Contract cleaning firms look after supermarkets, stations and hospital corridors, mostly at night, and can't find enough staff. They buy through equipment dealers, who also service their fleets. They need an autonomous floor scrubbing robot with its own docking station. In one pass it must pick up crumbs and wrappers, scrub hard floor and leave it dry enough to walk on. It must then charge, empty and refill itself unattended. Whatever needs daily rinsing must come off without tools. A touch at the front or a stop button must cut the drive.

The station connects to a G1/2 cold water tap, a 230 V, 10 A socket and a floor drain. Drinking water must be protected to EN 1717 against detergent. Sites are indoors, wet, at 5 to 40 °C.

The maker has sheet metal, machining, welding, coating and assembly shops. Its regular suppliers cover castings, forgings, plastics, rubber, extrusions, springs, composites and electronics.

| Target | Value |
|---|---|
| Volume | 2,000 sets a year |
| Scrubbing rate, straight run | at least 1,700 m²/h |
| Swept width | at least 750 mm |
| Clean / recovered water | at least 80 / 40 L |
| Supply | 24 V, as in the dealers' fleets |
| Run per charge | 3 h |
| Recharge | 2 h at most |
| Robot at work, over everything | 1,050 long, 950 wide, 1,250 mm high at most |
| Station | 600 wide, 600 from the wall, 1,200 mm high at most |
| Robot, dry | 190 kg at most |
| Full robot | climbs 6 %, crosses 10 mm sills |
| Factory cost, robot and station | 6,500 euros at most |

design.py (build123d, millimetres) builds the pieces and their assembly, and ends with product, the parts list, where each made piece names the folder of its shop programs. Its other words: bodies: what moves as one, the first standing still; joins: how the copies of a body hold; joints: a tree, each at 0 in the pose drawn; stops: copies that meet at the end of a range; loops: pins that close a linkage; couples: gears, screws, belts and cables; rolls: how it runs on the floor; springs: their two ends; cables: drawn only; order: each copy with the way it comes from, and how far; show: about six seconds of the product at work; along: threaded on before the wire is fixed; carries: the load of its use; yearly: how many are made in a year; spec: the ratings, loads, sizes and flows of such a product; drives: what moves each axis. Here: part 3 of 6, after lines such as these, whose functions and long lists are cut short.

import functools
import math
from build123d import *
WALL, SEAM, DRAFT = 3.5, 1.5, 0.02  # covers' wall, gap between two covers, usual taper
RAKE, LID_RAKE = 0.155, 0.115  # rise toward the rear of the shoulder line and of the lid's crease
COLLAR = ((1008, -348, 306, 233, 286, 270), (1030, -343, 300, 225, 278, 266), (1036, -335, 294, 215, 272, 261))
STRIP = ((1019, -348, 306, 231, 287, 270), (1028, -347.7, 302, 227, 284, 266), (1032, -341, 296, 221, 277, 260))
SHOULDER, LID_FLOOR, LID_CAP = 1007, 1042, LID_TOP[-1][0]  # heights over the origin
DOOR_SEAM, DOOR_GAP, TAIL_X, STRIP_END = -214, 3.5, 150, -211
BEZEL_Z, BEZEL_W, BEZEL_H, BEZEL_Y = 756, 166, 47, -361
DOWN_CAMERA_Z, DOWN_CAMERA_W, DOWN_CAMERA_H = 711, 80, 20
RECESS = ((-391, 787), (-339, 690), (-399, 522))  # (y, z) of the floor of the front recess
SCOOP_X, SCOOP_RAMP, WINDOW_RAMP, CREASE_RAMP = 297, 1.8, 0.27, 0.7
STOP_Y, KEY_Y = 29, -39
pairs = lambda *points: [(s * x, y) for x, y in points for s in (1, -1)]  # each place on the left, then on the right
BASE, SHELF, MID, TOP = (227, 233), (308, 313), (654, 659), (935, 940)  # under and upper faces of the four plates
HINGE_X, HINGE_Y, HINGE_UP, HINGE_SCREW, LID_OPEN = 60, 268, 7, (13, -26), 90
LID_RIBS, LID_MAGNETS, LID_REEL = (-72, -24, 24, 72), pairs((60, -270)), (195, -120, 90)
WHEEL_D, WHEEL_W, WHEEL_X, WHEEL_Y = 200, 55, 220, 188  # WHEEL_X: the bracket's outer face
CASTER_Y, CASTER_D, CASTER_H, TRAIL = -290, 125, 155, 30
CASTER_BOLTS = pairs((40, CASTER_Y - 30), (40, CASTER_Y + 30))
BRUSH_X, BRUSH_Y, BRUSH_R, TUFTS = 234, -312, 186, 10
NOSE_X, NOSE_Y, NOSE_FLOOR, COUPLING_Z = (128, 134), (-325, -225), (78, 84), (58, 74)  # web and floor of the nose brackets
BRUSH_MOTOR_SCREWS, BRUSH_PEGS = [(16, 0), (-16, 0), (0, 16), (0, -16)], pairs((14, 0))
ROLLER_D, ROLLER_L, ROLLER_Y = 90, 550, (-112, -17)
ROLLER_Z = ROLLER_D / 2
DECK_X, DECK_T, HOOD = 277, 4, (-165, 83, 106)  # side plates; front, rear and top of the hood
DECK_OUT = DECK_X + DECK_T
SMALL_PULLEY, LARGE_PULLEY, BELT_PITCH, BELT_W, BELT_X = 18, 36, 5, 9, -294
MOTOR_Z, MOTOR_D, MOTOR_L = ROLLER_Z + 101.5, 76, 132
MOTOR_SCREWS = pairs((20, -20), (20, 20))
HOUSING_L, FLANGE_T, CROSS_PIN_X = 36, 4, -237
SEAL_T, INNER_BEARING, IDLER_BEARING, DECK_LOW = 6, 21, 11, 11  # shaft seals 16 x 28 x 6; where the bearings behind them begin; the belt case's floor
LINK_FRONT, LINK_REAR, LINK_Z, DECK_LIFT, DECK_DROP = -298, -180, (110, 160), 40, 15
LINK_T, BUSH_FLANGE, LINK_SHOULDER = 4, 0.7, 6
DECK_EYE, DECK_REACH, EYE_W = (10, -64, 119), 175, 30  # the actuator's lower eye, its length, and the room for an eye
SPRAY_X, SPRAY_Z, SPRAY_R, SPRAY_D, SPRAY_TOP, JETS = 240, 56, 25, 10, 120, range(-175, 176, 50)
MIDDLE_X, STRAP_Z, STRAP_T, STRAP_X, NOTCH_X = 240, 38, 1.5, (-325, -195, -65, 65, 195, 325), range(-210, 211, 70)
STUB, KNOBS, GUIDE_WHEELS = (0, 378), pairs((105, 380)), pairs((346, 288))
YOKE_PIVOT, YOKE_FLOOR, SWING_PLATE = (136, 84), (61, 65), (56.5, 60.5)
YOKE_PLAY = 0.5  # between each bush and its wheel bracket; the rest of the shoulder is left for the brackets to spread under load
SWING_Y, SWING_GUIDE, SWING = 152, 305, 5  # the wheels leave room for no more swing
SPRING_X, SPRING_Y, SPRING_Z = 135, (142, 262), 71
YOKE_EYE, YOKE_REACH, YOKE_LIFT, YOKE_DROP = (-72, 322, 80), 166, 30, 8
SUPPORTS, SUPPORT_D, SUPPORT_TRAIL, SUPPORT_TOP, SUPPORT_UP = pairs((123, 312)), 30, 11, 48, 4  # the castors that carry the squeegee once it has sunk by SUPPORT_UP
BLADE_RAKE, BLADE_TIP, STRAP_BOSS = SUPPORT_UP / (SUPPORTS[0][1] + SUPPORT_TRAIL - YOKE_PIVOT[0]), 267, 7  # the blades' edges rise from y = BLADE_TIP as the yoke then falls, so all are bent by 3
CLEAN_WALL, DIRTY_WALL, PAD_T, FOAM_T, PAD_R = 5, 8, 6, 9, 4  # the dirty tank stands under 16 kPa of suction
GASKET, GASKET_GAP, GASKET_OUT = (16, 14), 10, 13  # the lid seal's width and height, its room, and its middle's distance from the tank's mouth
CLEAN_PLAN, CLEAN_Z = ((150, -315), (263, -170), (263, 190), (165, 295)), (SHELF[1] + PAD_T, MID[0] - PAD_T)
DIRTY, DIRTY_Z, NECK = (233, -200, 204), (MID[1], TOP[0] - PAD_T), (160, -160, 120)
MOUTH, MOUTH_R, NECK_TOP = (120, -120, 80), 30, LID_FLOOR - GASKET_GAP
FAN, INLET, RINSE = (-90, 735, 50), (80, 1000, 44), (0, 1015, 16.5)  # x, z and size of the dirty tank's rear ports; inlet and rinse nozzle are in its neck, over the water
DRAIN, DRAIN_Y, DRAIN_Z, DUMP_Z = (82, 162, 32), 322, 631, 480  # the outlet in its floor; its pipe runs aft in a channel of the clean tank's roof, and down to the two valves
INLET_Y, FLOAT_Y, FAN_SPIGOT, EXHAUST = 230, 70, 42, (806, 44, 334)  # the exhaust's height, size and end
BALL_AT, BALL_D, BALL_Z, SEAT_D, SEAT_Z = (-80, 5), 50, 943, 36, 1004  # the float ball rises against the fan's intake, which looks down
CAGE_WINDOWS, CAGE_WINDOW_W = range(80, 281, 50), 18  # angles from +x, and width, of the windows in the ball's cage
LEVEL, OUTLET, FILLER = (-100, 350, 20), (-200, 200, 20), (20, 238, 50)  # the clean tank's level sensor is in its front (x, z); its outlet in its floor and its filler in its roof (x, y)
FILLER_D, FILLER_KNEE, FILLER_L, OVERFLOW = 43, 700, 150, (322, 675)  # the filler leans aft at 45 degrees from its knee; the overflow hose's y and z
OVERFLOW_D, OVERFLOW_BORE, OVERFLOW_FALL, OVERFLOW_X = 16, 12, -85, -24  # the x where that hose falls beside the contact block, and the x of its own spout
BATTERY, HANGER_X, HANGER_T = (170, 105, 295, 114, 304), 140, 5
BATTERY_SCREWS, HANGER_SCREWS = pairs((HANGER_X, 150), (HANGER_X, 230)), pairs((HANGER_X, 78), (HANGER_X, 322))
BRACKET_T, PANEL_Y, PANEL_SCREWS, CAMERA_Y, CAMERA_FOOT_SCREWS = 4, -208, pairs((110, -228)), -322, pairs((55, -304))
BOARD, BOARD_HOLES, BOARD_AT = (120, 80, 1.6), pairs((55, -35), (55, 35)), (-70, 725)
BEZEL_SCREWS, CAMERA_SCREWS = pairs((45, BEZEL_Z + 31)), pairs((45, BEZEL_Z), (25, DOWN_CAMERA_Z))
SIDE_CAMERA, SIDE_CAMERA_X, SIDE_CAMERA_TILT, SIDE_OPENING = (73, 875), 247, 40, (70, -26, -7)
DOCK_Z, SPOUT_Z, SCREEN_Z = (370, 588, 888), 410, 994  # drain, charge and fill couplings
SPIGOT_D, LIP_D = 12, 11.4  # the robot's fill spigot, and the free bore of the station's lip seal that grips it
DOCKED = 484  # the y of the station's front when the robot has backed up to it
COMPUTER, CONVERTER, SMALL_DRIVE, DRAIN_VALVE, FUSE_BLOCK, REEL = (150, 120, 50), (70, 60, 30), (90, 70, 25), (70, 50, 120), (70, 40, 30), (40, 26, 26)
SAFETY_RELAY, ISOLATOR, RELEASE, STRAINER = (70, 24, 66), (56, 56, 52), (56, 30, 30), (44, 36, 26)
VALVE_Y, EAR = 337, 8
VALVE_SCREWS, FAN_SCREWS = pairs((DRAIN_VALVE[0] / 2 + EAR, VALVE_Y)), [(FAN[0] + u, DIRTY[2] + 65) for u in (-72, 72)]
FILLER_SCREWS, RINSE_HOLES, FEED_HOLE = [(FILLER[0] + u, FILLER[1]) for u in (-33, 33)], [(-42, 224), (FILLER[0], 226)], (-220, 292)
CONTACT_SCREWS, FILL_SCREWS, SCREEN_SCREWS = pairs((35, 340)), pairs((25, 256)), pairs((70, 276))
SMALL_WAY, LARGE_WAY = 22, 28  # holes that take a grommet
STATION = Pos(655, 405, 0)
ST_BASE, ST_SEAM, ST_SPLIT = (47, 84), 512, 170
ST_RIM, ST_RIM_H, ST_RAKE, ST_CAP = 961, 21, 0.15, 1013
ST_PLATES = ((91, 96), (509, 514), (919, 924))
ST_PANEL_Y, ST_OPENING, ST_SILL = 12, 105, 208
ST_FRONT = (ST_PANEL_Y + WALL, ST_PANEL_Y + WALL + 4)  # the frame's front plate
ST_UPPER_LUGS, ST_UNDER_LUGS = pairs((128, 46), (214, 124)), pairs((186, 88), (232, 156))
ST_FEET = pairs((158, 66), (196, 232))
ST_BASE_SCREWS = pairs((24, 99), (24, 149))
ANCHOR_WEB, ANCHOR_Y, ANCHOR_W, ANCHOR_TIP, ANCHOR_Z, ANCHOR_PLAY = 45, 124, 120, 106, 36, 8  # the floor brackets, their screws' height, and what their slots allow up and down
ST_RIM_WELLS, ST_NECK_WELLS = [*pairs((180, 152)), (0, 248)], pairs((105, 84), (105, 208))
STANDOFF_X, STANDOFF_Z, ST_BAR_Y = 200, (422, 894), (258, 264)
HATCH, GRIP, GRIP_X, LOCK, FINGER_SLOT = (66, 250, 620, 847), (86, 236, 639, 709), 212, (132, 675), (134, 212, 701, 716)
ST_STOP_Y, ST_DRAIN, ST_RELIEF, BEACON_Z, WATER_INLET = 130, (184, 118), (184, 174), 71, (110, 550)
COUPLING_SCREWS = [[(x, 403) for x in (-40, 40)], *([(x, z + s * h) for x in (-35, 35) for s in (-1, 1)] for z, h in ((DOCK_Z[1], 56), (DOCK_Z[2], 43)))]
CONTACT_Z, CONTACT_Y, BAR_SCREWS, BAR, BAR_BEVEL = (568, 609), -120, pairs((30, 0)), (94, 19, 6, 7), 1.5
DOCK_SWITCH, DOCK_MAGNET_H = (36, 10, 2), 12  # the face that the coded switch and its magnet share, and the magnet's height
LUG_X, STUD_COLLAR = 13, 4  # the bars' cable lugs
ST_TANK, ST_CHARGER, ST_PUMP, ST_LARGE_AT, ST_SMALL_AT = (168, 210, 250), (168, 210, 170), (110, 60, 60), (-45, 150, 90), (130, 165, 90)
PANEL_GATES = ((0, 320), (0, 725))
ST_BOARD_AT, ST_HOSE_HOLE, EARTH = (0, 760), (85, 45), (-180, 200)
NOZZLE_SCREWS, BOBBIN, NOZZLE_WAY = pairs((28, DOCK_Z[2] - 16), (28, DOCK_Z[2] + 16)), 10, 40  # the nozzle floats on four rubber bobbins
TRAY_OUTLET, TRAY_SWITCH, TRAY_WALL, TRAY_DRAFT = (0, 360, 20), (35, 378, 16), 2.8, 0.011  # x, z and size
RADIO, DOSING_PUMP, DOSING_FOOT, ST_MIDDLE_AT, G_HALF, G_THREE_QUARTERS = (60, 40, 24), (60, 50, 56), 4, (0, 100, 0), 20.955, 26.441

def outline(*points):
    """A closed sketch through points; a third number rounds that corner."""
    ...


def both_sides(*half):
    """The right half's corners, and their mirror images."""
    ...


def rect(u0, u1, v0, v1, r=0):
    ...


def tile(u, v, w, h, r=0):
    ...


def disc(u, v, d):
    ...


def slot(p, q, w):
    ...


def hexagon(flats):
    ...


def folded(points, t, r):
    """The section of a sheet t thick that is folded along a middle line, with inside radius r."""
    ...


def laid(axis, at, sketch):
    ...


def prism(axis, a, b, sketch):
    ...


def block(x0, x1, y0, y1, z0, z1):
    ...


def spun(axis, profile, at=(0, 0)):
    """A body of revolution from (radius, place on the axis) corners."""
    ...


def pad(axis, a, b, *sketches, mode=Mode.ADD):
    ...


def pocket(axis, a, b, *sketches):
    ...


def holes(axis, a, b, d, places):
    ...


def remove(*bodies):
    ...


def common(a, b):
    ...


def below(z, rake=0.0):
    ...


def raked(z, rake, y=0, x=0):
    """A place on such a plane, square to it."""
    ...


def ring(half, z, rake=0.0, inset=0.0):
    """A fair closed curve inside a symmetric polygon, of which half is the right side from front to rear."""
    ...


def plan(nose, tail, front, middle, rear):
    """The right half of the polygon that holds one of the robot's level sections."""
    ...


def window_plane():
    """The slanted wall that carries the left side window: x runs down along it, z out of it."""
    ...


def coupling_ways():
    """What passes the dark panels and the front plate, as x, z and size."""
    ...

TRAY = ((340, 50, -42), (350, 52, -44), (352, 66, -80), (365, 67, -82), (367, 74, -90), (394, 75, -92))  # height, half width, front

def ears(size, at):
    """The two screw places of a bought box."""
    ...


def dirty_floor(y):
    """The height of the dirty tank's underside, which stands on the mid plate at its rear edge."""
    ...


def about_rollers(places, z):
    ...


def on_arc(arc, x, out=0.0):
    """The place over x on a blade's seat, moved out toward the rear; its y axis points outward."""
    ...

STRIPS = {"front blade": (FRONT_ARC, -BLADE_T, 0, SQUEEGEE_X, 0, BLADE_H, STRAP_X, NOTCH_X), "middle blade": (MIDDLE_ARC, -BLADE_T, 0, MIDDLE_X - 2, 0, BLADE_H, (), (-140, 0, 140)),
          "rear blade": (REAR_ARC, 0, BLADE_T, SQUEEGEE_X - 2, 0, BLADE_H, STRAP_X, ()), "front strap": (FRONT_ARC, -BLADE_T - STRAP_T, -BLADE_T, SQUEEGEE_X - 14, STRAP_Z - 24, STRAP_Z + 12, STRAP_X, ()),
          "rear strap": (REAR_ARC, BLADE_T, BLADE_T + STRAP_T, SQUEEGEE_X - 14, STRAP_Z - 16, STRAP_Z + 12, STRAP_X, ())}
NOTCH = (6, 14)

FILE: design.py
def curved_strip(arc, inner, outer, half, z0, z1, screws, notches):
    y, r = arc
    turn = math.degrees(math.asin(half / r))
    revolve(laid("x", 0, rect(y + inner, y + outer, z0, z1)).moved(Pos(0, y - r, 0) * Rot(0, 0, -turn) * Pos(0, r - y, 0)), Axis((0, y - r, 0), (0, 0, 1)), 2 * turn)
    cuts = [prism("y", -9, 9, disc(0, STRAP_Z, 4.5)).moved(on_arc(arc, x)) for x in screws] + [prism("y", -9, 9, tile(0, 0, NOTCH[0], 2 * NOTCH[1], 2)).moved(on_arc(arc, x)) for x in notches]
    remove(Part(cuts), below(-BLADE_RAKE * BLADE_TIP, BLADE_RAKE))


def make_front_blade():
    with BuildPart() as part:
        curved_strip(*STRIPS["front blade"])
    return part.part


def make_middle_blade():
    with BuildPart() as part:
        curved_strip(*STRIPS["middle blade"])
    return part.part


def make_rear_blade():
    with BuildPart() as part:
        curved_strip(*STRIPS["rear blade"])
    return part.part


def make_front_strap():
    with BuildPart() as part:
        curved_strip(*STRIPS["front strap"])
    return part.part


def make_rear_strap():
    with BuildPart() as part:
        curved_strip(*STRIPS["rear strap"])
    return part.part


def make_squeegee_yoke():
    with BuildPart() as part:
        ear, z, eye = WHEEL_X - 6 - YOKE_PLAY - BUSH_FLANGE - 2, YOKE_FLOOR[0] + 2, YOKE_EYE[0] - EYE_W / 2 - 2
        pad("y", YOKE_PIVOT[0] - 15, YOKE_PIVOT[0] + 15, folded(((-ear, 99), (-ear, z), (ear, z), (ear, 99)), 4, 4))
        pad("y", YOKE_EYE[1] - 16, YOKE_EYE[1] + 16, folded(((eye, 95), (eye, z), (0, z)), 4, 4))
        pad("z", *YOKE_FLOOR, outline(*both_sides((195, YOKE_PIVOT[0] - 15), (195, YOKE_PIVOT[0] + 15), (68, 200, 20), (68, YOKE_EYE[1] + 16))))
        holes("x", -WHEEL_X, WHEEL_X, 10, [YOKE_PIVOT])
        holes("x", eye - 2, eye + 2, 8, [YOKE_EYE[1:]])
        holes("z", *YOKE_FLOOR, 6, [(0, SWING_Y), (0, SWING_GUIDE), *pairs((SPRING_X, SPRING_Y[0]))])
    return part.part


def make_swing_plate():
    with BuildPart() as part:
        pad("z", *SWING_PLATE, outline(*both_sides((22, SWING_Y - 18, 15), (150, SPRING_Y[1] - 8, 15), (128, 394, 10), (82, 394, 10), (55, 340, 15))))
        pocket("z", *SWING_PLATE, *(outline((s * 35, 215, 10), (s * 100, 270, 10), (s * 85, 320, 10), (s * 35, 300, 10)) for s in (1, -1)))
        holes("z", *SWING_PLATE, 8.2, [(0, SWING_Y)])
        with BuildSketch(Plane.XY.offset(SWING_PLATE[0])):
            SlotArc(CenterArc((0, SWING_Y), SWING_GUIDE - SWING_Y, 90 - SWING + 0.05, 2 * SWING - 0.1, mode=Mode.PRIVATE), 8.3)
        extrude(amount=4, mode=Mode.SUBTRACT)
        pocket("z", *SWING_PLATE, *(slot((x, y), (x, y + 30), 9) for x, y in KNOBS))  # open to the rear: a squeegee that catches slips out with its knobs
        holes("z", *SWING_PLATE, 9, SUPPORTS)
        holes("z", *SWING_PLATE, 6, pairs((SPRING_X, SPRING_Y[1])))
    return part.part


SPRING_D, SPRING_WIRE, SPRING_L = 11, 1.4, SPRING_Y[1] - SPRING_Y[0] - 8


def make_centring_spring():
    with BuildPart() as part:
        pad("z", 0, SPRING_L, disc(0, 0, SPRING_D))
        holes("z", 0, SPRING_L, SPRING_D - 2 * SPRING_WIRE, [(0, 0)])
    return part.part


# ================================================================ frame of the station
def make_station_deck():
    with BuildPart() as part:
        pad("z", 0, 5, outline(*both_sides((112, ST_FRONT[1], 20), (156, 36, 60), (198, 66, 60), (230, 110, 80), (247, 165, 80), (241, 225, 40), (226, ST_BAR_Y[0], 8))))
        holes("z", 0, 5, LARGE_WAY, [ST_DRAIN, ST_RELIEF, ST_HOSE_HOLE])
        holes("z", 0, 5, 8, ST_FEET)
        holes("z", 0, 5, 5, [EARTH, *ST_UPPER_LUGS, *ST_UNDER_LUGS, *ST_BASE_SCREWS, *ST_RIM_WELLS, *ST_NECK_WELLS, *ears(ST_TANK, ST_LARGE_AT), *ears(ST_PUMP, ST_SMALL_AT), *ears(RADIO, ST_MIDDLE_AT)])
    return part.part


def make_station_front_plate():
    with BuildPart() as part:
        pad("y", *ST_FRONT, rect(-104, 104, ST_PLATES[0][0] - 6, ST_PLATES[2][1] + 14, 4))
        pocket("y", *ST_FRONT, *(disc(*way) for ways in coupling_ways() for way in ways))
        holes("y", *ST_FRONT, 4, [*(p for group in COUPLING_SCREWS for p in group), *NOZZLE_SCREWS])
        holes("y", *ST_FRONT, 10, PANEL_GATES)  # room for the panels' gate marks
        holes("y", *ST_FRONT, 4.2, [(ST_BOARD_AT[0] + u, ST_BOARD_AT[1] + v) for u, v in BOARD_HOLES])
    return part.part


def make_station_upright():
    with BuildPart() as part:
        pad("y", *ST_BAR_Y, rect(-18, 18, ST_PLATES[0][0] - 4, ST_PLATES[2][1] + 6, 3))
        holes("y", *ST_BAR_Y, 8, [(0, z) for z in STANDOFF_Z])
    return part.part


def make_hatch_stay():
    with BuildPart() as part:
        x = (GRIP_X - WALL - 6, GRIP_X - WALL)
        pad("x", *x, outline((LOCK[0] - 15, ST_PLATES[2][0]), (LOCK[0] - 15, LOCK[1] - 18, 6), (LOCK[0] + 15, LOCK[1] - 18, 6), (LOCK[0] + 15, ST_PLATES[2][0])))
        holes("x", *x, 6, [LOCK])
    return part.part


def make_floor_hanger():
    with BuildPart() as part:
        x, top = ANCHOR_WEB - 2, ST_BASE[1] - 0.5 - WALL
        pad("y", ANCHOR_Y - ANCHOR_W / 2, ANCHOR_Y + ANCHOR_W / 2, folded(((-x, 20), (-x, top - 2), (x, top - 2), (x, 20)), 4, 4))
        holes("z", 70, 90, 5.5, ST_BASE_SCREWS)
        holes("x", -ANCHOR_WEB, ANCHOR_WEB, 6, [(ANCHOR_Y, ANCHOR_Z)])
    return part.part


def make_floor_bracket():
    """The installer anchors both brackets first, stands the tower between them, levels it, and then tightens the screws in their slots from the sides."""
    with BuildPart() as part:
        x = ANCHOR_WEB + 1.5
        pad("y", -ANCHOR_W / 2, ANCHOR_W / 2, folded(((x, ANCHOR_Z + ANCHOR_PLAY + 14), (x, 1.5), (ANCHOR_TIP, 1.5)), 3, 3))
        pocket("x", x - 2, x + 2, slot((0, ANCHOR_Z - ANCHOR_PLAY), (0, ANCHOR_Z + ANCHOR_PLAY), 6.6))
        holes("z", 0, 3, 9, [(ANCHOR_TIP - 20, v) for v in (-40, 40)])  # for M8 floor anchors
    return part.part


# ================================================================ standard parts
@functools.cache
def button_screw(d, length):
    """ISO 7380."""
    head, high, key = {3: (5.7, 1.65, 2), 4: (7.6, 2.2, 2.5), 5: (9.5, 2.75, 3), 6: (10.5, 3.3, 4), 8: (14, 4.4, 5)}[d]
    with BuildPart() as part:
        add(spun("z", ((0, -length), (0.38 * d, -length), (d / 2, 0.12 * d - length), (d / 2, 0), (head / 2, 0), (head / 2, 0.15 * high), (0.44 * head, 0.45 * high), (0.24 * head, high), (0, high))))
        pocket("z", 0.4 * high, high, hexagon(key))
    return part.part


def make_tapping_screw():
    with BuildPart() as part:
        add(spun("z", ((0, -16), (0.4, -16), (2.1, -12.6), (2.1, 0), (4, 0), (4, 2), (2.6, 3.5), (0, 3.5))))
    return part.part


@functools.cache
def set_screw(d, length):
    with BuildPart() as part:
        add(spun("z", ((0, -length), (0.38 * d, -length), (d / 2, 0.12 * d - length), (d / 2, 0), (0, 0))))
    return part.part


@functools.cache
def nut(d, flats, high):
    with BuildPart() as part:
        pad("z", 0, high, hexagon(flats))
        holes("z", 0, high, d, [(0, 0)])
    return part.part


@functools.cache
def sleeve(bore, outside, z0, z1):
    with BuildPart() as part:
        pad("z", z0, z1, disc(0, 0, outside))
        if bore:
            holes("z", z0, z1, bore, [(0, 0)])
    return part.part


@functools.cache
def shoulder_screw(d, length, thread, tail):
    """The shoulder's end lies at z = 0."""
    with BuildPart() as part:
        head = d / 2 + 2.5
        add(spun("z", ((0, -tail), (thread / 2 - 0.6, -tail), (thread / 2, 0.6 - tail), (thread / 2, 0), (d / 2 - 0.02, 0), (d / 2 - 0.02, length), (head, length), (head, length + 4.5), (head - 0.5, length + 5), (0, length + 5))))
        pocket("z", length + 2, length + 5, hexagon(d / 2))
    return part.part


def make_flanged_bush():
    with BuildPart() as part:
        add(spun("z", ((4.02, 0), (7.5, 0), (7.5, BUSH_FLANGE), (5.035, BUSH_FLANGE), (5.035, BUSH_FLANGE + LINK_T), (4.02, BUSH_FLANGE + LINK_T))))
    return part.part


@functools.cache
def grommet(d, t):
    """For a hole d across in a plate t thick, which stands on z = 0."""
    with BuildPart() as part:
        r = d / 2
        add(spun("z", ((r - 1.5, -2), (r + 0.3, -2), (r + 0.8, 0), (r, 0), (r, t), (r + 2, t), (r + 2, t + 1.5), (r - 1.5, t + 1.5))))
    return part.part


@functools.cache
def o_ring(bore, cord):
    with BuildPart() as part:
        Torus((bore + cord) / 2, cord / 2)
    return part.part


def make_shaft_seal():
    """Its open side looks toward +z."""
    with BuildPart() as part:
        add(spun("z", ((14.1, 0), (14.1, SEAL_T), (12.6, SEAL_T), (12.6, 1.5), (10, 1.5), (10, 5.5), (8.8, 5.5), (7.8, 4.2), (9, 1.5), (9, 0))))
    return part.part


def make_reducer():
    """Push-in, from the spray bar's tube to the hose."""
    with BuildPart() as part:
        add(spun("z", ((SPRAY_D / 2 - 0.02, -12), (8, -12), (8, 4), (6, 8), (6, 20), (2, 20), (2, 0), (SPRAY_D / 2 - 0.02, 0))))
    return part.part


def make_panel_screw():
    with BuildPart() as part:
        add(spun("z", ((0, -10), (2.4, -10), (3, -9.4), (3, 0), (10.5, 0), (10.5, 2), (9, 4), (0, 4))))
        pocket("z", 1.5, 4, hexagon(4))
    return part.part


def star_knob(d, length, across):
    with BuildPart() as part:
        add(spun("z", ((0, -length), (d / 2, -length), (d / 2, 0), (d, 0), (d, 8), (across / 2, 10), (across / 2, 18), (across / 2 - 2, 20), (0, 20))))
        holes("z", 7, 21, across / 3, [(0.58 * across * math.cos(k * math.pi / 3), 0.58 * across * math.sin(k * math.pi / 3)) for k in range(6)])
    return part.part


# ================================================================ bought units
VALVE_PORT, VALVE_TAIL = (ST_SMALL_AT[0] - WATER_INLET[0], WATER_INLET[1] - ST_PLATES[1][1]), (61, 73)  # the inlet valve's G1/2 spigot, and its thread


def make_hub_stator():
    """Axle, windings, encoder and brake of the hub motor; z runs outward from the bracket's face."""
    with BuildPart() as part:
        add(spun("z", ((4, -24), (8, -24), (8, 0), (15, 0), (15, 14), (66, 14), (66, 50), (12.5, 50), (12.5, 56), (0, 56), (0, 0), (4, 0))))
        pocket("z", -24, 0, rect(6.5, 9, -9, 9), rect(-9, -6.5, -9, 9))
    return part.part


def make_hub_wheel():
    with BuildPart() as part:
        r, a, b = WHEEL_D / 2, 8, 8 + WHEEL_W
        add(spun("z", ((15.1, a), (r, a, 7), (r, b, 7), (78, b), (76, b - 2), (0, b - 2), (0, 56.1), (12.6, 56.1), (12.6, 50.5), (66.5, 50.5), (66.5, 13.5), (15.1, 13.5))))
        pocket("z", b - 6, b, *(outline((28, -7, 3), (70, -24, 5), (70, 24, 5), (28, 7, 3)).rotate(Axis.Z, 60 * k) for k in range(6)))
    return part.part


def make_caster_plate():
    with BuildPart() as part:
        pad("z", CASTER_H - 4, CASTER_H, tile(0, 0, 100, 84, 8))
        pad("z", CASTER_H - 12, CASTER_H - 4, disc(0, 0, 66))
        holes("z", CASTER_H - 12, CASTER_H - 5, 30.1, [(0, 0)])
        holes("z", CASTER_H - 4, CASTER_H, 9, [(x, y - CASTER_Y) for x, y in CASTER_BOLTS])
    return part.part


def make_caster_fork():
    with BuildPart() as part:
        z, top = CASTER_D / 2, CASTER_H - 12.05
        add(spun("z", ((0, top - 8), (32, top - 8), (32, top), (15, top), (15, top + 7), (0, top + 7))))
        for x in (-21, 17):
            pad("x", x, x + 4, outline((-22, top - 6), (TRAIL - 12, z - 14, 8), (TRAIL + 16, z - 14, 10), (24, top - 6)))
        pad("x", -24, 24, disc(TRAIL, z, 12))
    return part.part


def make_caster_wheel():
    with BuildPart() as part:
        r = CASTER_D / 2
        add(spun("x", ((6.05, -16.9), (14, -16.9), (16, -9), (44, -9), (47, -16), (r, -16, 5), (r, 16, 5), (47, 16), (44, 9), (16, 9), (14, 16.9), (6.05, 16.9))))
    return part.part


def make_support_stem():
    with BuildPart() as part:
        add(spun("z", ((0, SUPPORT_TOP - 9), (6, SUPPORT_TOP - 9), (6, SUPPORT_TOP - 7), (3, SUPPORT_TOP - 7), (3, SUPPORT_TOP - 3), (11, SUPPORT_TOP - 3), (11, SUPPORT_TOP), (4, SUPPORT_TOP), (4, SUPPORT_TOP + 22), (0, SUPPORT_TOP + 22))))
    return part.part


def make_support_fork():
    with BuildPart() as part:
        z, top = SUPPORT_UP + SUPPORT_D / 2, SUPPORT_TOP - 3.05
        pad("z", top - 3.9, top, disc(0, 0, 24))
        for x in (-9, 7):
            pad("x", x, x + 2, outline((-7.5, top - 2), (SUPPORT_TRAIL - 6, z - 6, 4), (SUPPORT_TRAIL + 7, z - 6, 4), (7.5, top - 2)))
        pad("x", -10, 10, disc(SUPPORT_TRAIL, z, 5))
        holes("z", top - 4, top, 6.1, [(0, 0)])
    return part.part


def make_support_wheel():
    with BuildPart() as part:
        add(spun("x", ((2.55, -6.9), (SUPPORT_D / 2, -6.9, 2), (SUPPORT_D / 2, 6.9, 2), (2.55, 6.9))))
    return part.part


def make_gearmotor_case():
    with BuildPart() as part:
        add(spun("z", ((5.05, -2), (10.9, -2), (10.9, 0), (24, 0), (24, 42), (21, 44), (21, 104), (17, 106), (17, 118), (0, 118), (0, 20.1), (5.05, 20.1))))
        holes("z", 0, 9, 4, BRUSH_MOTOR_SCREWS)
    return part.part


def make_gearmotor_shaft():
    with BuildPart() as part:
        pad("z", -23, 20, disc(0, 0, 9.98))
        pocket("z", -23, -8, rect(-6, 6, 4, 6))
    return part.part


def make_side_brush():
    with BuildPart() as part:
        top = COUPLING_Z[0]
        add(spun("z", ((0, 30), (27, 30), (31, 34), (31, 44), (29, 46), (29, top), (0, top))))
        root, tip = Vector(26, 0, 38), Vector(BRUSH_R, 0, 1.05)
        tuft = Solid.make_cone(2.6, 1, (tip - root).length, Plane(root, z_dir=tip - root))
        add([tuft.rotate(Axis.Z, 360 / TUFTS * k) for k in range(TUFTS)])
        add([spun("z", ((0, top - 2), (3.9, top - 2), (3.9, top + 10), (4.4, top + 10.9), (4.4, top + 11.5), (3, top + 14), (0, top + 14)), p) for p in BRUSH_PEGS])
        pocket("z", top, top + 15, *(tile(*p, 3, 10) for p in BRUSH_PEGS))  # the pegs are split, so that they snap in and pull out by hand
    return part.part


def make_roller_brush():
    """From the drive end along z: twelve rows of bristles on a tube, slotted for the drive pin."""
    with BuildPart() as part:
        pad("z", 0, ROLLER_L, disc(0, 0, 52))
        pad("z", 4, ROLLER_L - 4, *(outline((24, -3), (ROLLER_D / 2 - 0.3, -5), (ROLLER_D / 2, 0), (ROLLER_D / 2 - 0.3, 5), (24, 3)).rotate(Axis.Z, 30 * k) for k in range(12)))
        holes("z", 0, ROLLER_L, 40, [(0, 0)])
        pocket("z", 0, ROLLER_L / 2 + CROSS_PIN_X + 2.7, tile(0, 0, 5.2, 46.4))
    return part.part

def make_roller_motor():
    """The shaft end looks toward -z."""
    with BuildPart() as part:
        r = MOTOR_D / 2
        add(spun("z", ((5.05, -3), (15, -3), (15, 0), (r, 0), (r, 14), (r - 1, 14), (r - 1, MOTOR_L - 20), (r, MOTOR_L - 20), (r, MOTOR_L - 3), (r - 3, MOTOR_L), (0, MOTOR_L), (0, 118.1), (5.05, 118.1), (5.05, 106.5), (21.5, 106.5), (21.5, 15.5), (5.05, 15.5))))
        holes("z", 0, 11, 5, MOTOR_SCREWS)
    return part.part


def make_motor_rotor():
    with BuildPart() as part:
        add(spun("z", ((0, -23), (4.99, -23), (4.99, 16), (21, 16), (21, 106), (4.99, 106), (4.99, 118), (0, 118))))
        pocket("z", -23, -4, rect(-6, 6, 4, 6))
    return part.part


def tip_radius(teeth):
    """HTD 5M: the teeth's tips lie 0.57 inside the pitch line."""
    return teeth * BELT_PITCH / (2 * math.pi) - 0.57


def pulley(teeth, bore, hub, hub_end, flange=0):
    r, half = tip_radius(teeth), BELT_W / 2 + 0.4
    add(spun("z", ((bore / 2, -half - 1), (r, -half - 1), (r, half + 1), (hub / 2, half + 1), (hub / 2, hub_end), (bore / 2, hub_end))))
    if flange:
        add([spun("z", ((r - 3, z), (r + flange, z), (r + flange, z + 1), (r - 3, z + 1))) for z in (-half - 1, half)])
    holes("z", -half, half, 3, [((r - 0.6) * math.sin(2 * math.pi * k / teeth), (r - 0.6) * math.cos(2 * math.pi * k / teeth)) for k in range(teeth)])


def make_small_pulley():
    with BuildPart() as part:
        pulley(SMALL_PULLEY, 10, 18, 12.5, 2.6)
        holes("y", 0, 10, 4, [(0, 9.3)])
    return part.part


def make_large_pulley():
    with BuildPart() as part:
        pulley(LARGE_PULLEY, 12.02, 17, -BELT_X - DECK_OUT - FLANGE_T)
        holes("y", 0, 40, 5, [(0, 0)])
    return part.part


def belt_loop(out):
    big, small, span = tip_radius(LARGE_PULLEY) + out, tip_radius(SMALL_PULLEY) + out, MOTOR_Z - ROLLER_Z
    lean = math.asin((big - small) / span)
    a, b = ([Vector(s * r * math.cos(lean), y + r * math.sin(lean)) for s in (1, -1)] for r, y in ((big, 0), (small, span)))
    return Face(Wire([Edge.make_line(a[0], b[0]), Edge.make_three_point_arc(b[0], (0, span + small), b[1]), Edge.make_line(b[1], a[1]), Edge.make_three_point_arc(a[1], (0, -big), a[0])]))


def make_belt():
    with BuildPart() as part:
        pad("z", -BELT_W / 2, BELT_W / 2, belt_loop(1.8))
        pocket("z", -BELT_W / 2, BELT_W / 2, belt_loop(0.02))
    return part.part


def make_actuator_case():
    """From the upper eye down: gearbox, screw tube with its spring box, and motor."""
    with BuildPart() as part:
        pad("x", 0.2 - EYE_W / 2, EYE_W / 2 - 0.2, outline((-10, -12), (10, -12), (10, 10, 9.9), (-10, 10, 9.9)))
        pad("z", -37, -11, rect(-14, 55, -19, 19, 12))
        pad("z", -118, -37, disc(0, 0, 28))
        pad("z", -99, -37, disc(35, 0, 36))
        holes("z", -118, -40, 14.1, [(0, 0)])
        holes("x", -20, 20, 10.05, [(0, 0)])
    return part.part


def make_actuator_rod():
    with BuildPart() as part:
        pad("z", 0, 94, disc(0, 0, 14))
        pad("x", 0.2 - EYE_W / 2, EYE_W / 2 - 0.2, disc(0, 0, 20))
        holes("x", -20, 20, 10.05, [(0, 0)])
    return part.part


def make_battery():
    with BuildPart() as part:
        w, y0, y1, z0, z1 = BATTERY
        pad("z", z0, z1, rect(-w, w, y0, y1, 10))
        pocket("z", z1 - 12, z1, *(tile(x, (y0 + y1) / 2, 24, 90, 8) for x in (-130, 130)))
        pad("y", y0 - 3, y0, disc(100, 195, 22), disc(-40, 250, 22))
        holes("z", z0, z0 + 12, 6, BATTERY_SCREWS)
    return part.part


def eared(size, screw, fins=0, lift=0, foot=3):
    """A box on a foot with two ears, which lie along x."""
    length, width, high = size
    pad("z", 0, foot, tile(0, 0, length + 4 * EAR, 20, 5))
    pad("z", lift, high, tile(0, 0, length, width, 5))
    if fins:
        pocket("z", high - 8, high, *(tile(0, width * (k / (fins + 1) - 0.5), length - 16, 4) for k in range(1, fins + 1)))
    holes("z", 0, foot, screw + 0.5, ears(size, (0, 0, 0)))


@functools.cache
def boxed_unit(size, screw, fins=0, lift=0):
    with BuildPart() as part:
        eared(size, screw, fins, lift)
    return part.part


@functools.cache
def pump(size, foot=3):
    with BuildPart() as part:
        length, width, high = size
        eared((length, width, 10), 5, foot=foot)
        pad("x", -length / 2, 8, disc(0, high - width / 2 + 2, width - 6))
        pad("x", 8, length / 2, tile(0, high / 2 + 2, width, high - 4, 8))
        pad("z", 5, 20, tile(-15, 0, 20, 16))
    return part.part


def make_lid_reel():
    with BuildPart() as part:
        eared(REEL, 5)
        pad("z", 0, COLLAR[-1][0] + RAKE * LID_REEL[1] + 1 - TOP[1], disc(0, 0, 12))
    return part.part


def make_drain_valve():
    """Its spouts end over the station's tray, and open downward. The clean tank's overflow has the second one, and never meets the dirty water."""
    with BuildPart() as part:
        z, tip, port = SPOUT_Z - SHELF[1], 408 - VALVE_Y, OVERFLOW[0] - VALVE_Y
        eared(DRAIN_VALVE, 5, 0, 2.9)
        pad("y", 0, tip, disc(0, z, 20), disc(OVERFLOW_X, z, 20))
        pad("z", 100, 135, disc(0, 0, G_THREE_QUARTERS))
        holes("y", -6, tip - 2, 14, [(0, z)])
        holes("z", z, 135, 12, [(0, 0)])
        holes("z", z - 11, z, 12, [(0, tip - 9)])
        holes("y", port - 7, tip - 2, 14, [(OVERFLOW_X, z)])
        holes("z", z, DRAIN_VALVE[2], OVERFLOW_BORE, [(OVERFLOW_X, port)])
        holes("z", z - 11, z, 13, [(OVERFLOW_X, tip - 9)])
    return part.part


def make_dump_valve():
    """A tee on the drain valve. Its hand valve empties the dirty tank without station or current, through a tail for a 32 mm hose."""
    with BuildPart() as part:
        foot, lean = SHELF[1] + 123 - DUMP_Z, Rot(0, 48, 0)
        pad("z", foot, 20, disc(0, 0, 38))
        add([spun("y", ((0, 0), (17, 0), (17, 22), (21, 24), (21, 52), (16, 54), (16, 72), (0, 72))), prism("z", 0, 42, disc(0, 0, 31)).moved(lean)])
        pad("x", -28, -18, disc(40, 0, 12))
        pad("x", -44, -28, slot((40, -14), (40, 14), 14))  # the handle
        holes("z", foot, foot + 12, G_THREE_QUARTERS, [(0, 0)])
        holes("z", foot, 13, 24, [(0, 0)])
        holes("y", 0, 72, 25, [(0, 0)])
        remove(prism("z", 0, 42, disc(0, 0, 23)).moved(lean))
    return part.part


def make_drain_pipe():
    """About the hole in the dirty tank's floor, flush with which it ends."""
    with BuildPart() as part:
        d, y, z = DRAIN[2], DRAIN_Y - DRAIN[1], DRAIN_Z - dirty_floor(DRAIN[1])
        pad("z", -3, 0, disc(0, 0, d + 10))
        pad("z", z - d / 2 - 1, DIRTY_WALL - 0.2, disc(0, 0, d))
        pad("y", 0, y, disc(0, z, d - 1))
        pad("z", z - 36, z + d / 2 + 1, disc(0, y, d))
        holes("z", z - 13, DIRTY_WALL, 26, [(0, 0)])
        holes("z", z - 36, z + 13, 26, [(0, y)])
        holes("y", 0, y, 25, [(0, z)])
    return part.part


def make_hand_filler():
    """About its foot on the mid plate. The station's water falls in at the top of its knee, well over the overflow."""
    with BuildPart() as part:
        knee, overflow = FILLER_KNEE - MID[1], OVERFLOW[1] - MID[1]
        for d, mode in ((FILLER_D, Mode.ADD), (FILLER_D - 5, Mode.SUBTRACT)):
            if mode == Mode.ADD:
                pad("z", 0, 3, tile(0, 0, 82, 20, 5))
                pad("y", 0, 34, disc(0, overflow, OVERFLOW_D))
                pad("z", knee, knee + 44, disc(0, -6, 12))
                add(prism("z", FILLER_L - 18, FILLER_L, disc(0, 0, 54)).moved(Pos(0, 0, knee) * Rot(-45, 0, 0)))  # the screw cap
            else:
                holes("y", 0, 34, OVERFLOW_BORE, [(0, overflow)])
                holes("z", knee, knee + 44, 8, [(0, -6)])
            pad("z", CLEAN_Z[1] - CLEAN_WALL - 6 - MID[1], knee, disc(0, 0, d), mode=mode)
            add([Solid.make_sphere(d / 2 + 0.5).moved(Pos(0, 0, knee)), prism("z", 0, FILLER_L - 3, disc(0, 0, d)).moved(Pos(0, 0, knee) * Rot(-45, 0, 0))], mode=mode)
        holes("z", 0, 3, 5.5, [(x - FILLER[0], 0) for x, y in FILLER_SCREWS])
    return part.part


def make_filler_seal():
    with BuildPart() as part:
        r, bore = FILLER[2] / 2, FILLER_D / 2
        add(spun("z", ((bore - 0.5, -CLEAN_WALL - 3), (r, -CLEAN_WALL - 3), (r + 0.8, -CLEAN_WALL), (r, -CLEAN_WALL), (r, 0), (r + 4, 0), (r + 4, 3), (bore + 0.5, 3), (bore - 0.5, 0))))
    return part.part


def make_strainer():
    with BuildPart() as part:
        eared(STRAINER, 5)
        add(spun("z", ((0, 20), (17, 20), (17, 66, 4), (9, 66), (9, 70), (11, 70), (11, 80), (0, 80))))  # the bowl and its drain cap
    return part.part


def make_isolator():
    """It hangs upside down; its knob looks toward the left door."""
    with BuildPart() as part:
        eared(ISOLATOR, 5)
        pad("y", 0, ISOLATOR[1] / 2 + 6, disc(0, 28, 40))
        pad("y", 0, ISOLATOR[1] / 2 + 22, slot((-16, 28), (16, 28), 12))
    return part.part


def make_brake_release():
    """Its lever latches over centre, and pulls both cables."""
    with BuildPart() as part:
        eared(RELEASE, 5)
        pad("y", RELEASE[1] / 2 - 1, RELEASE[1] / 2 + 6, disc(0, 16, 20))
        pad("y", RELEASE[1] / 2 + 6, RELEASE[1] / 2 + 14, slot((0, 16), (-48, 24), 16))
    return part.part


def make_lid_gasket():
    """A thin-walled hollow profile, which 45 N press 4 flat all round; its hollow is not drawn."""
    with BuildPart() as part:
        width, high = GASKET
        outside, inside = (rect(-MOUTH[0] - out, MOUTH[0] + out, MOUTH[1] - out, MOUTH[2] + out, MOUTH_R + out) for out in (GASKET_OUT + width / 2, GASKET_OUT - width / 2))
        pad("z", -high, 0, outside)
        pocket("z", -high, 0, inside)
        fillet(part.faces().sort_by(Axis.Z)[0].edges(), width / 2 - 0.5)
    return part.part


def make_suction_fan():
    with BuildPart() as part:
        x, z, d = FAN
        y, r = DIRTY[2], FAN_SPIGOT / 2 - 0.2
        groove = ((r, y - 15.65), (r - 1.8, y - 15.65), (r - 1.8, y - 12.35), (r, y - 12.35))  # O-ring 37 x 2.5
        add(spun("y", ((0, y + 30), (16, y + 30), (16, y - 25), (r - 1, y - 25), (r, y - 23), *groove, (r, y + 6), (63, y + 12, 6), (63, y + 56, 6), (46, y + 60), (46, y + 104, 6), (0, y + 104)), (x, z)))
        pad("y", y + 53, y + 77, outline((x - 82, MID[1]), (x + 82, MID[1]), (x + 82, MID[1] + 3), (x + 30, MID[1] + 3), (x + 30, z), (x - 30, z), (x - 30, MID[1] + 3), (x - 82, MID[1] + 3)))
        high, size, end = EXHAUST
        pad("y", y + 30, end, disc(x, high, size))  # the exhaust, which ends outside the console behind two bars
        holes("y", y + 34, end, size - 4, [(x, high)])
        pad("y", end - 4, end, *(tile(x, high + v, size - 5, 2) for v in (-7, 7)))
        holes("z", MID[1], MID[1] + 3, 5.5, FAN_SCREWS)
    return part.part


def make_float_shutoff():
    """A standpipe whose stub is welded into the tank's wall and takes the fan's spigot. Its head turns over, and draws through a seat that looks down into the ball's cage;
    the cage is shut toward the inlet, and else so open that the air alone doesn't lift the ball."""
    with BuildPart() as part:
        x, z, d = FAN
        cage, floor = BALL_D + 1, BALL_Z - BALL_D / 2
        pad("y", FLOAT_Y, DIRTY[2] + 4, disc(x, z, d))
        pad("z", z - 27, SEAT_Z, disc(x, FLOAT_Y, 53))
        pad("z", SEAT_Z, SEAT_Z + 30, slot((x, FLOAT_Y), BALL_AT, 54))
        pad("z", floor - 3, SEAT_Z + 1, disc(*BALL_AT, cage + 6))
        holes("y", FLOAT_Y, DIRTY[2] + 4, FAN_SPIGOT, [(x, z)])
        holes("z", z - 23, SEAT_Z + 3, 46, [(x, FLOAT_Y)])
        pocket("z", SEAT_Z + 3, SEAT_Z + 27, slot((x, FLOAT_Y), BALL_AT, 48))
        holes("z", floor, SEAT_Z, cage, [BALL_AT])
        holes("z", SEAT_Z, SEAT_Z + 3, SEAT_D, [BALL_AT])
        window = prism("x", 0, cage / 2 + 5, rect(-CAGE_WINDOW_W / 2, CAGE_WINDOW_W / 2, floor + 2, SEAT_Z - 3, 3))
        remove(*(window.moved(Pos(*BALL_AT) * Rot(0, 0, turn)) for turn in CAGE_WINDOWS))
    return part.part


def make_float_ball():
    with BuildPart() as part:
        Sphere(BALL_D / 2)
    return part.part


@functools.cache
def elbow(d, inside, out, leg):
    """A spin-welded tank fitting along y, whose leg turns toward -z."""
    with BuildPart() as part:
        pad("y", -inside, out, disc(0, 0, d))
        pad("y", 0, 3, disc(0, 0, d + 10))
        pad("z", -leg, d / 2 + 1, disc(0, out, d + 1))
        if inside > 20:
            remove(spun("y", ((d / 2 - 0.6, -20), (d, -20), (d, -17), (d / 2 - 0.6, -17))))  # for the basket's bead
        holes("y", -inside, out, d - 7, [(0, 0)])
        holes("z", -leg, d / 2 - 3, d - 6, [(0, out)])
    return part.part


def make_filter_basket():
    with BuildPart() as part:
        bead = ((22.05, -10), (21.5, -9.6), (21.5, -8.4), (22.05, -7.2))
        add(spun("y", ((22.05, 0), (24, 0), (30, -20), (30, -120), (0, -120), (0, -118), (28, -118), (28, -20), (22.05, -16), *bead)))
        remove(*(prism("x", 0, 40, tile(y, 0, 14, 44, 3)).rotate(Axis.Y, 45) for y in range(-105, -30, 18)))  # the windows that the mesh covers look down and away from the fan's intake
    return part.part


def make_rinse_valve():
    """At rest it passes the station's water down to the clean tank; with current, to its nozzle in the dirty one."""
    with BuildPart() as part:
        add(spun("y", ((0, -40), (5, -40), (7, -30), (7, -20), (8, -19), (8, 2), (11.2, 2), (11.2, 0), (15, 0), (15, 40), (0, 40))))  # groove for an O-ring 16 x 2.5
        pad("x", -38, 0, tile(22, 0, 26, 26, 4))
    return part.part


def make_fill_inlet():
    with BuildPart() as part:
        add(spun("y", ((0, 244), (19, 244), (19, 291), (SPIGOT_D / 2, 291), (SPIGOT_D / 2, 326), (4.5, 331), (4, 331), (4, 255), (0, 255)), (0, DOCK_Z[2])))
        pad("z", DOCK_Z[2] + 14, TOP[0], tile(0, FILL_SCREWS[0][1], 66, 18, 4))
        holes("z", TOP[0] - 12, TOP[0], 5, FILL_SCREWS)
    return part.part


def make_contact_block():
    with BuildPart() as part:
        pad("y", 312, 355, tile(0, DOCK_Z[1], 118, 78, 10))
        pad("y", 355, DOCKED + CONTACT_Y + 3, *(tile(0, z, 100, 22, 6) for z in CONTACT_Z))  # docked, the pads are pushed 3 in
        pad("z", DOCK_Z[1], MID[0], tile(0, CONTACT_SCREWS[0][1], 90, 18, 4))
        holes("z", MID[0] - 12, MID[0], 5, CONTACT_SCREWS)
    return part.part


def make_touchscreen():
    with BuildPart() as part:
        pad("y", 286, 305, tile(0, SCREEN_Z, 160, 90, 5))
        pad("x", -80, 80, outline((268, TOP[1]), (291, TOP[1]), (291, SCREEN_Z - 40), (287, SCREEN_Z - 40), (287, TOP[1] + 3), (268, TOP[1] + 3)))
        holes("z", TOP[1], TOP[1] + 3, 5.5, SCREEN_SCREWS)
    return part.part


def make_scanner():
    with BuildPart() as part:
        pad("z", -22, 0, tile(0, 0, 58, 58, 14))
        add(spun("z", ((0, -58), (20, -58, 3), (22, -40), (26, -32), (26, -22), (0, -22))))
        holes("z", -10, 0, 5, pairs((20, 0)))
    return part.part


def make_front_camera():
    with BuildPart() as part:
        pad("y", BEZEL_Y + 4, CAMERA_Y, tile(0, BEZEL_Z, 146, 26, 11))
        holes("y", CAMERA_Y - 9, CAMERA_Y, 4, CAMERA_SCREWS[:2])
    return part.part


def make_down_camera():
    with BuildPart() as part:
        pad("y", -365, CAMERA_Y, tile(0, DOWN_CAMERA_Z, DOWN_CAMERA_W, DOWN_CAMERA_H, 8.2))
        pocket("x", -60, 60, outline(RECESS[0], RECESS[1], (-400, RECESS[1][1])))
        holes("y", CAMERA_Y - 9, CAMERA_Y, 4, CAMERA_SCREWS[2:])
    return part.part


def make_side_camera():
    """Its foot turns its lenses toward the window, 1 behind the cover's opening."""
    with BuildPart() as part:
        pad("x", 0, 24, tile(0, 0, 80, 16, 4))
        add(prism("z", 0, 24, tile(0, 0, 80, 21, 6)).moved(Pos(32.8, 0, -14.4) * Rot(0, -math.degrees(math.atan(WINDOW_RAMP)), 0) * Rot(0, 0, 90)))
        holes("x", 0, 9, 4, pairs((30, 0)))
    return part.part


def make_level_sensor():
    with BuildPart() as part:
        (x, z, d), y = LEVEL, CLEAN_PLAN[0][1]
        add(spun("y", ((0, y + 8), (d / 2, y + 8), (d / 2, y), (15, y), (15, y - 3), (12, y - 3), (12, y - 28), (0, y - 28)), (x, z)))
    return part.part


def make_led_tape():
    with BuildPart() as part:
        band_of = lambda inset: Solid.make_loft([ring(plan(*STRIP[-1][1:]), z, RAKE, inset) for z in (STRIP[0][0] + 3 - inset / 20, COLLAR[-1][0] - WALL - 0.02 + (inset - 11) / 200)], True)
        add(common(band_of(11), block(-400, 400, -450, STRIP_END - 6, 900, 1100)))
        remove(band_of(13.5))
    return part.part


@functools.cache
def stop_button(head, high):
    with BuildPart() as part:
        add(spun("z", ((0, -34), (11, -34), (11, 0), (13, 0), (13, 2), (10, 3), (10, 0.35 * high), (0.38 * head, 0.38 * high), (0.42 * head, 0.7 * high), (head / 2, 0.78 * high), (head / 2, high - 1, 2), (0, high))))
    return part.part


def make_key_switch():
    with BuildPart() as part:
        add(spun("z", ((0, -22), (8, -22), (8, 0), (10, 0), (10, 2), (7, 3), (0, 3))))
    return part.part


def make_fixed_leaf():
    """About the hinge's axis, which runs along x."""
    with BuildPart() as part:
        pad("x", -26, 26, disc(0, 0, 5))
        for x in (-26, 10):
            pad("x", x, x + 16, disc(0, 0, 11), rect(0, 19, -HINGE_UP, 2.5 - HINGE_UP))
        holes("z", -8, 0, 4.5, pairs((18, HINGE_SCREW[0])))
    return part.part


def make_moving_leaf():
    with BuildPart() as part:
        z = LID_FLOOR - COLLAR[-1][0] - HINGE_UP - 0.07
        pad("x", -26, 26, rect(-35, -9, z - 2.5, z))
        pad("x", -9.9, 9.9, disc(0, 0, 11), rect(-10, 0, z - 2.5, z), rect(0, HINGE_UP, 0, 9))  # the nose is the hinge's own stop
        holes("x", -10, 10, 5.02, [(0, 0)])
        holes("z", -8, 0, 4.5, pairs((18, HINGE_SCREW[1])))
    return part.part


@functools.cache
def levelling_foot(pad_d, length):
    with BuildPart() as part:
        add(spun("z", ((0, 0), (pad_d / 2, 0, 2), (pad_d / 2, 12), (7, 18), (7, 24), (4, 24), (4, length), (0, length))))
    return part.part


def make_docking_beacon():
    with BuildPart() as part:
        add(spun("z", ((0, -24), (7.95, -24), (7.95, 0), (12, 0), (12, 3), (10.5, 4.5), (9, 4.5), (8.5, 3), (5, 6, 6), (0, 6))))
    return part.part


def make_charger():
    with BuildPart() as part:
        eared(ST_CHARGER, 5, 9, 2.9)
        x, y = 302 - ST_LARGE_AT[1], ST_LARGE_AT[0] + 110
        pad("x", 0, x, tile(y, 560 - ST_PLATES[1][1], 33, 25, 2))  # IEC 60320 C20 inlet
        pocket("x", x - 16, x, tile(y, 560 - ST_PLATES[1][1], 29, 21, 2))
    return part.part


def make_inlet_valve():
    with BuildPart() as part:
        eared(ST_PUMP, 5)
        pad("x", 0, VALVE_TAIL[1], disc(*VALVE_PORT, G_HALF))
        holes("x", 0, VALVE_TAIL[1], 13, [VALVE_PORT])
    return part.part


def make_backflow_preventer():
    """From the valve's end along z, with a G1/2 socket and a G1/2 spigot. Its relief port drips into an open tundish, toward +y."""
    with BuildPart() as part:
        r = G_HALF / 2
        add(spun("z", ((r, -12), (14, -12), (14, 2), (20, 8), (20, 52), (14, 58), (14, 62), (r, 62), (r, 80), (6.5, 80), (6.5, 0), (r, 0))))
        add(spun("y", ((0, 15), (9, 15), (9, 26), (15, 26), (15, 40), (11, 48), (0, 48)), (0, 38)))
        pocket("x", -20, 20, tile(33, 38, 8, 14, 2))
    return part.part


def make_tray_outlet():
    """From the tray's outer face along z. Its pick-up is turned down, toward +y, and ends 3 over the floor."""
    with BuildPart() as part:
        r, seat = TRAY_OUTLET[2] / 2, -TRAY_WALL - 1.25
        add(spun("z", ((0, -22), (11, -22), (11, seat - 2), (14, seat - 2), (14, seat), (r, seat), (r, 10), (7.5, 10), (7.5, 26), (0, 26))))
        pad("y", 0, 14, disc(0, -14, 15))
        holes("z", -20.5, 26, 12, [(0, 0)])
        holes("y", 0, 14, 11.5, [(0, -14)])
    return part.part


def make_dock_switch():
    with BuildPart() as part:
        pad("z", 0, 8, tile(0, 0, *DOCK_SWITCH))
    return part.part


def make_dock_magnet():
    """The dock switch's own coded mate, between the robot's two pads."""
    with BuildPart() as part:
        pad("z", 0, DOCK_MAGNET_H, tile(0, 0, *DOCK_SWITCH))
    return part.part


def make_cable_lug():
    """Its barrel is bent up beside the nut."""
    with BuildPart() as part:
        pad("z", 0, 2, slot((0, 0), (LUG_X - 1, 0), 12))
        pad("z", 2, 20, disc(LUG_X, 0, 9))
        holes("z", 0, 2, 6.4, [(0, 0)])
    return part.part


def make_terminal_stud():
    with BuildPart() as part:
        add(spun("z", ((0, 0), (6, 0), (6, STUD_COLLAR), (3, STUD_COLLAR), (3, 15.4), (2.4, 16), (0, 16))))
    return part.part


def make_bobbin():
    with BuildPart() as part:
        add(spun("z", ((0, -6), (2, -6), (2, 0), (5, 0), (5, BOBBIN), (2, BOBBIN), (2, BOBBIN - 6), (0, BOBBIN - 6))))
    return part.part


def make_filler_neck():
    with BuildPart() as part:
        r, t = LARGE_WAY / 2, ST_PLATES[1][1] - ST_PLATES[1][0]
        add(spun("z", ((5, -20), (7, -20), (r - 1, -t - 5), (r + 0.5, -t - 1), (r + 0.5, -t), (r - 0.1, -t), (r - 0.1, 0), (18, 0), (18, 3), (r, 3), (r, 98), (17, 110), (17, 124), (0, 124), (0, 122), (15, 122), (15, 111), (r - 2, 99), (r - 2, -t), (5, -18))))
    return part.part


def make_fill_nozzle():
    """It tilts on its bobbins, 8 each way at the funnel, until the robot's spigot stands in its lip seal."""
    with BuildPart() as part:
        y = ST_FRONT[1] + BOBBIN
        add(spun("y", ((14, -179), (15, -179), (15, -160), (13, -156), (13, y + 18), (5, y + 18), (5, -146), (7.5, -146), (7.5, -164), (LIP_D / 2, -164), (LIP_D / 2, -168)), (0, DOCK_Z[2])))
        pad("y", y, y + 3.6, tile(0, DOCK_Z[2], 70, 46, 7))
        holes("y", 0, y + 10, 10, [(0, DOCK_Z[2])])
        holes("y", y, y + 4, 4.5, NOZZLE_SCREWS)
    return part.part


# ================================================================ where the copies lie
UP, DOWN, LEFT, RIGHT, FORE, AFT = (0, 0, 1), (0, 0, -1), (1, 0, 0), (-1, 0, 0), (0, -1, 0), (0, 1, 0)
SIDES, HALF_TURN, FLIP = (1, -1), Rot(0, 0, 180), Rot(180, 0, 0)


def facing(way, x, y, z):
    """A place whose z axis points that way."""
    return Plane((x, y, z), x_dir=AFT if way[0] else LEFT, z_dir=way).location


def row(way, at, places):
    """Places on one face, which looks that way and lies at that coordinate."""
    return [facing(way, *((at, u, v) if way[0] else (u, at, v) if way[1] else (u, v, at))) for u, v in places]


def both(at, places, out=1):
    """The same on the left and on the right; they look outward (1) or inward (-1)."""
    return [place for s in SIDES for place in row((s * out, 0, 0), s * at, places)]


def each_in(frames, *places):
    return [frame * place for frame in frames for place in places]


def in_station(places):
    return each_in([STATION], *places)


AXLES = both(WHEEL_X, [(WHEEL_Y, WHEEL_D / 2)])
BRUSHES = row(UP, 0, pairs((BRUSH_X, BRUSH_Y)))
HOUSINGS, MOTORS = row(LEFT, -DECK_OUT - FLANGE_T, about_rollers([(0, 0)], ROLLER_Z)), row(LEFT, -DECK_X, about_rollers([(0, 0)], MOTOR_Z))
IDLERS = row(RIGHT, DECK_OUT, about_rollers([(0, 0)], ROLLER_Z))
LARGE_PULLEYS, SMALL_PULLEYS = (row(LEFT, BELT_X, about_rollers([(0, 0)], z)) for z in (ROLLER_Z, MOTOR_Z))
FRONT_PIVOTS, REAR_PIVOTS = both(NOSE_X[1], [(LINK_FRONT, z + DECK_LIFT / 2) for z in LINK_Z]), both(NOSE_X[1], [(LINK_REAR, z) for z in LINK_Z])
YOKE_PIVOTS = both(WHEEL_X - 6, [YOKE_PIVOT], -1)
LOWER_EYES = [Pos(*DECK_EYE), Pos(*YOKE_EYE)]
UPPER_EYES = [eye * Pos(0, 0, reach) for eye, reach in zip(LOWER_EYES, (DECK_REACH, YOKE_REACH))]
EYE_PIN = facing(LEFT, -EYE_W / 2, 0, 0)
HINGES = [raked(COLLAR[-1][0], RAKE, HINGE_Y, s * HINGE_X) * Pos(0, 0, HINGE_UP) for s in SIDES]
UNDER_LID, COLLAR_T, PAN_T = (t * math.cos(math.atan(RAKE)) for t in (LID_FLOOR - COLLAR[-1][0], WALL, 3))  # square to the collar's top
STOPS, KEY = [raked(LID_CAP, LID_RAKE, STOP_Y), STATION * raked(ST_CAP, ST_RAKE, ST_STOP_Y)], raked(LID_CAP, LID_RAKE, KEY_Y)
BOARD_SEATS = [facing(FORE, BOARD_AT[0], PANEL_Y + BRACKET_T, BOARD_AT[1]), STATION * facing(AFT, ST_BOARD_AT[0], ST_FRONT[0], ST_BOARD_AT[1])]
SIDE_BRACKETS = [Pos(0, SIDE_CAMERA[0], 0) * turn for turn in (Rot(), HALF_TURN)]
SIDE_CAMERAS = [frame * Pos(SIDE_CAMERA_X, 0, SIDE_CAMERA[1]) * Rot(-s * SIDE_CAMERA_TILT, 0, 0) for frame, s in zip(SIDE_BRACKETS, SIDES)]
WINDOW = window_plane().offset(1.1)
ST_UNITS = [STATION * Pos(x, y, ST_PLATES[tier][1]) * Rot(0, 0, turn) for tier in (0, 1) for x, y, turn in (ST_LARGE_AT, ST_SMALL_AT)]
ST_RADIO, ST_DOSING = STATION * Pos(*ST_MIDDLE_AT[:2], ST_PLATES[2][1]), STATION * facing(DOWN, *ST_MIDDLE_AT[:2], ST_PLATES[1][0])
ON_TRAY = [STATION * Pos(x, ST_PANEL_Y - TRAY_DRAFT * (TRAY[-1][0] - z), z) * Rot(-90 - math.degrees(math.atan(TRAY_DRAFT)), 0, 0) for x, z, d in (TRAY_OUTLET, TRAY_SWITCH)]
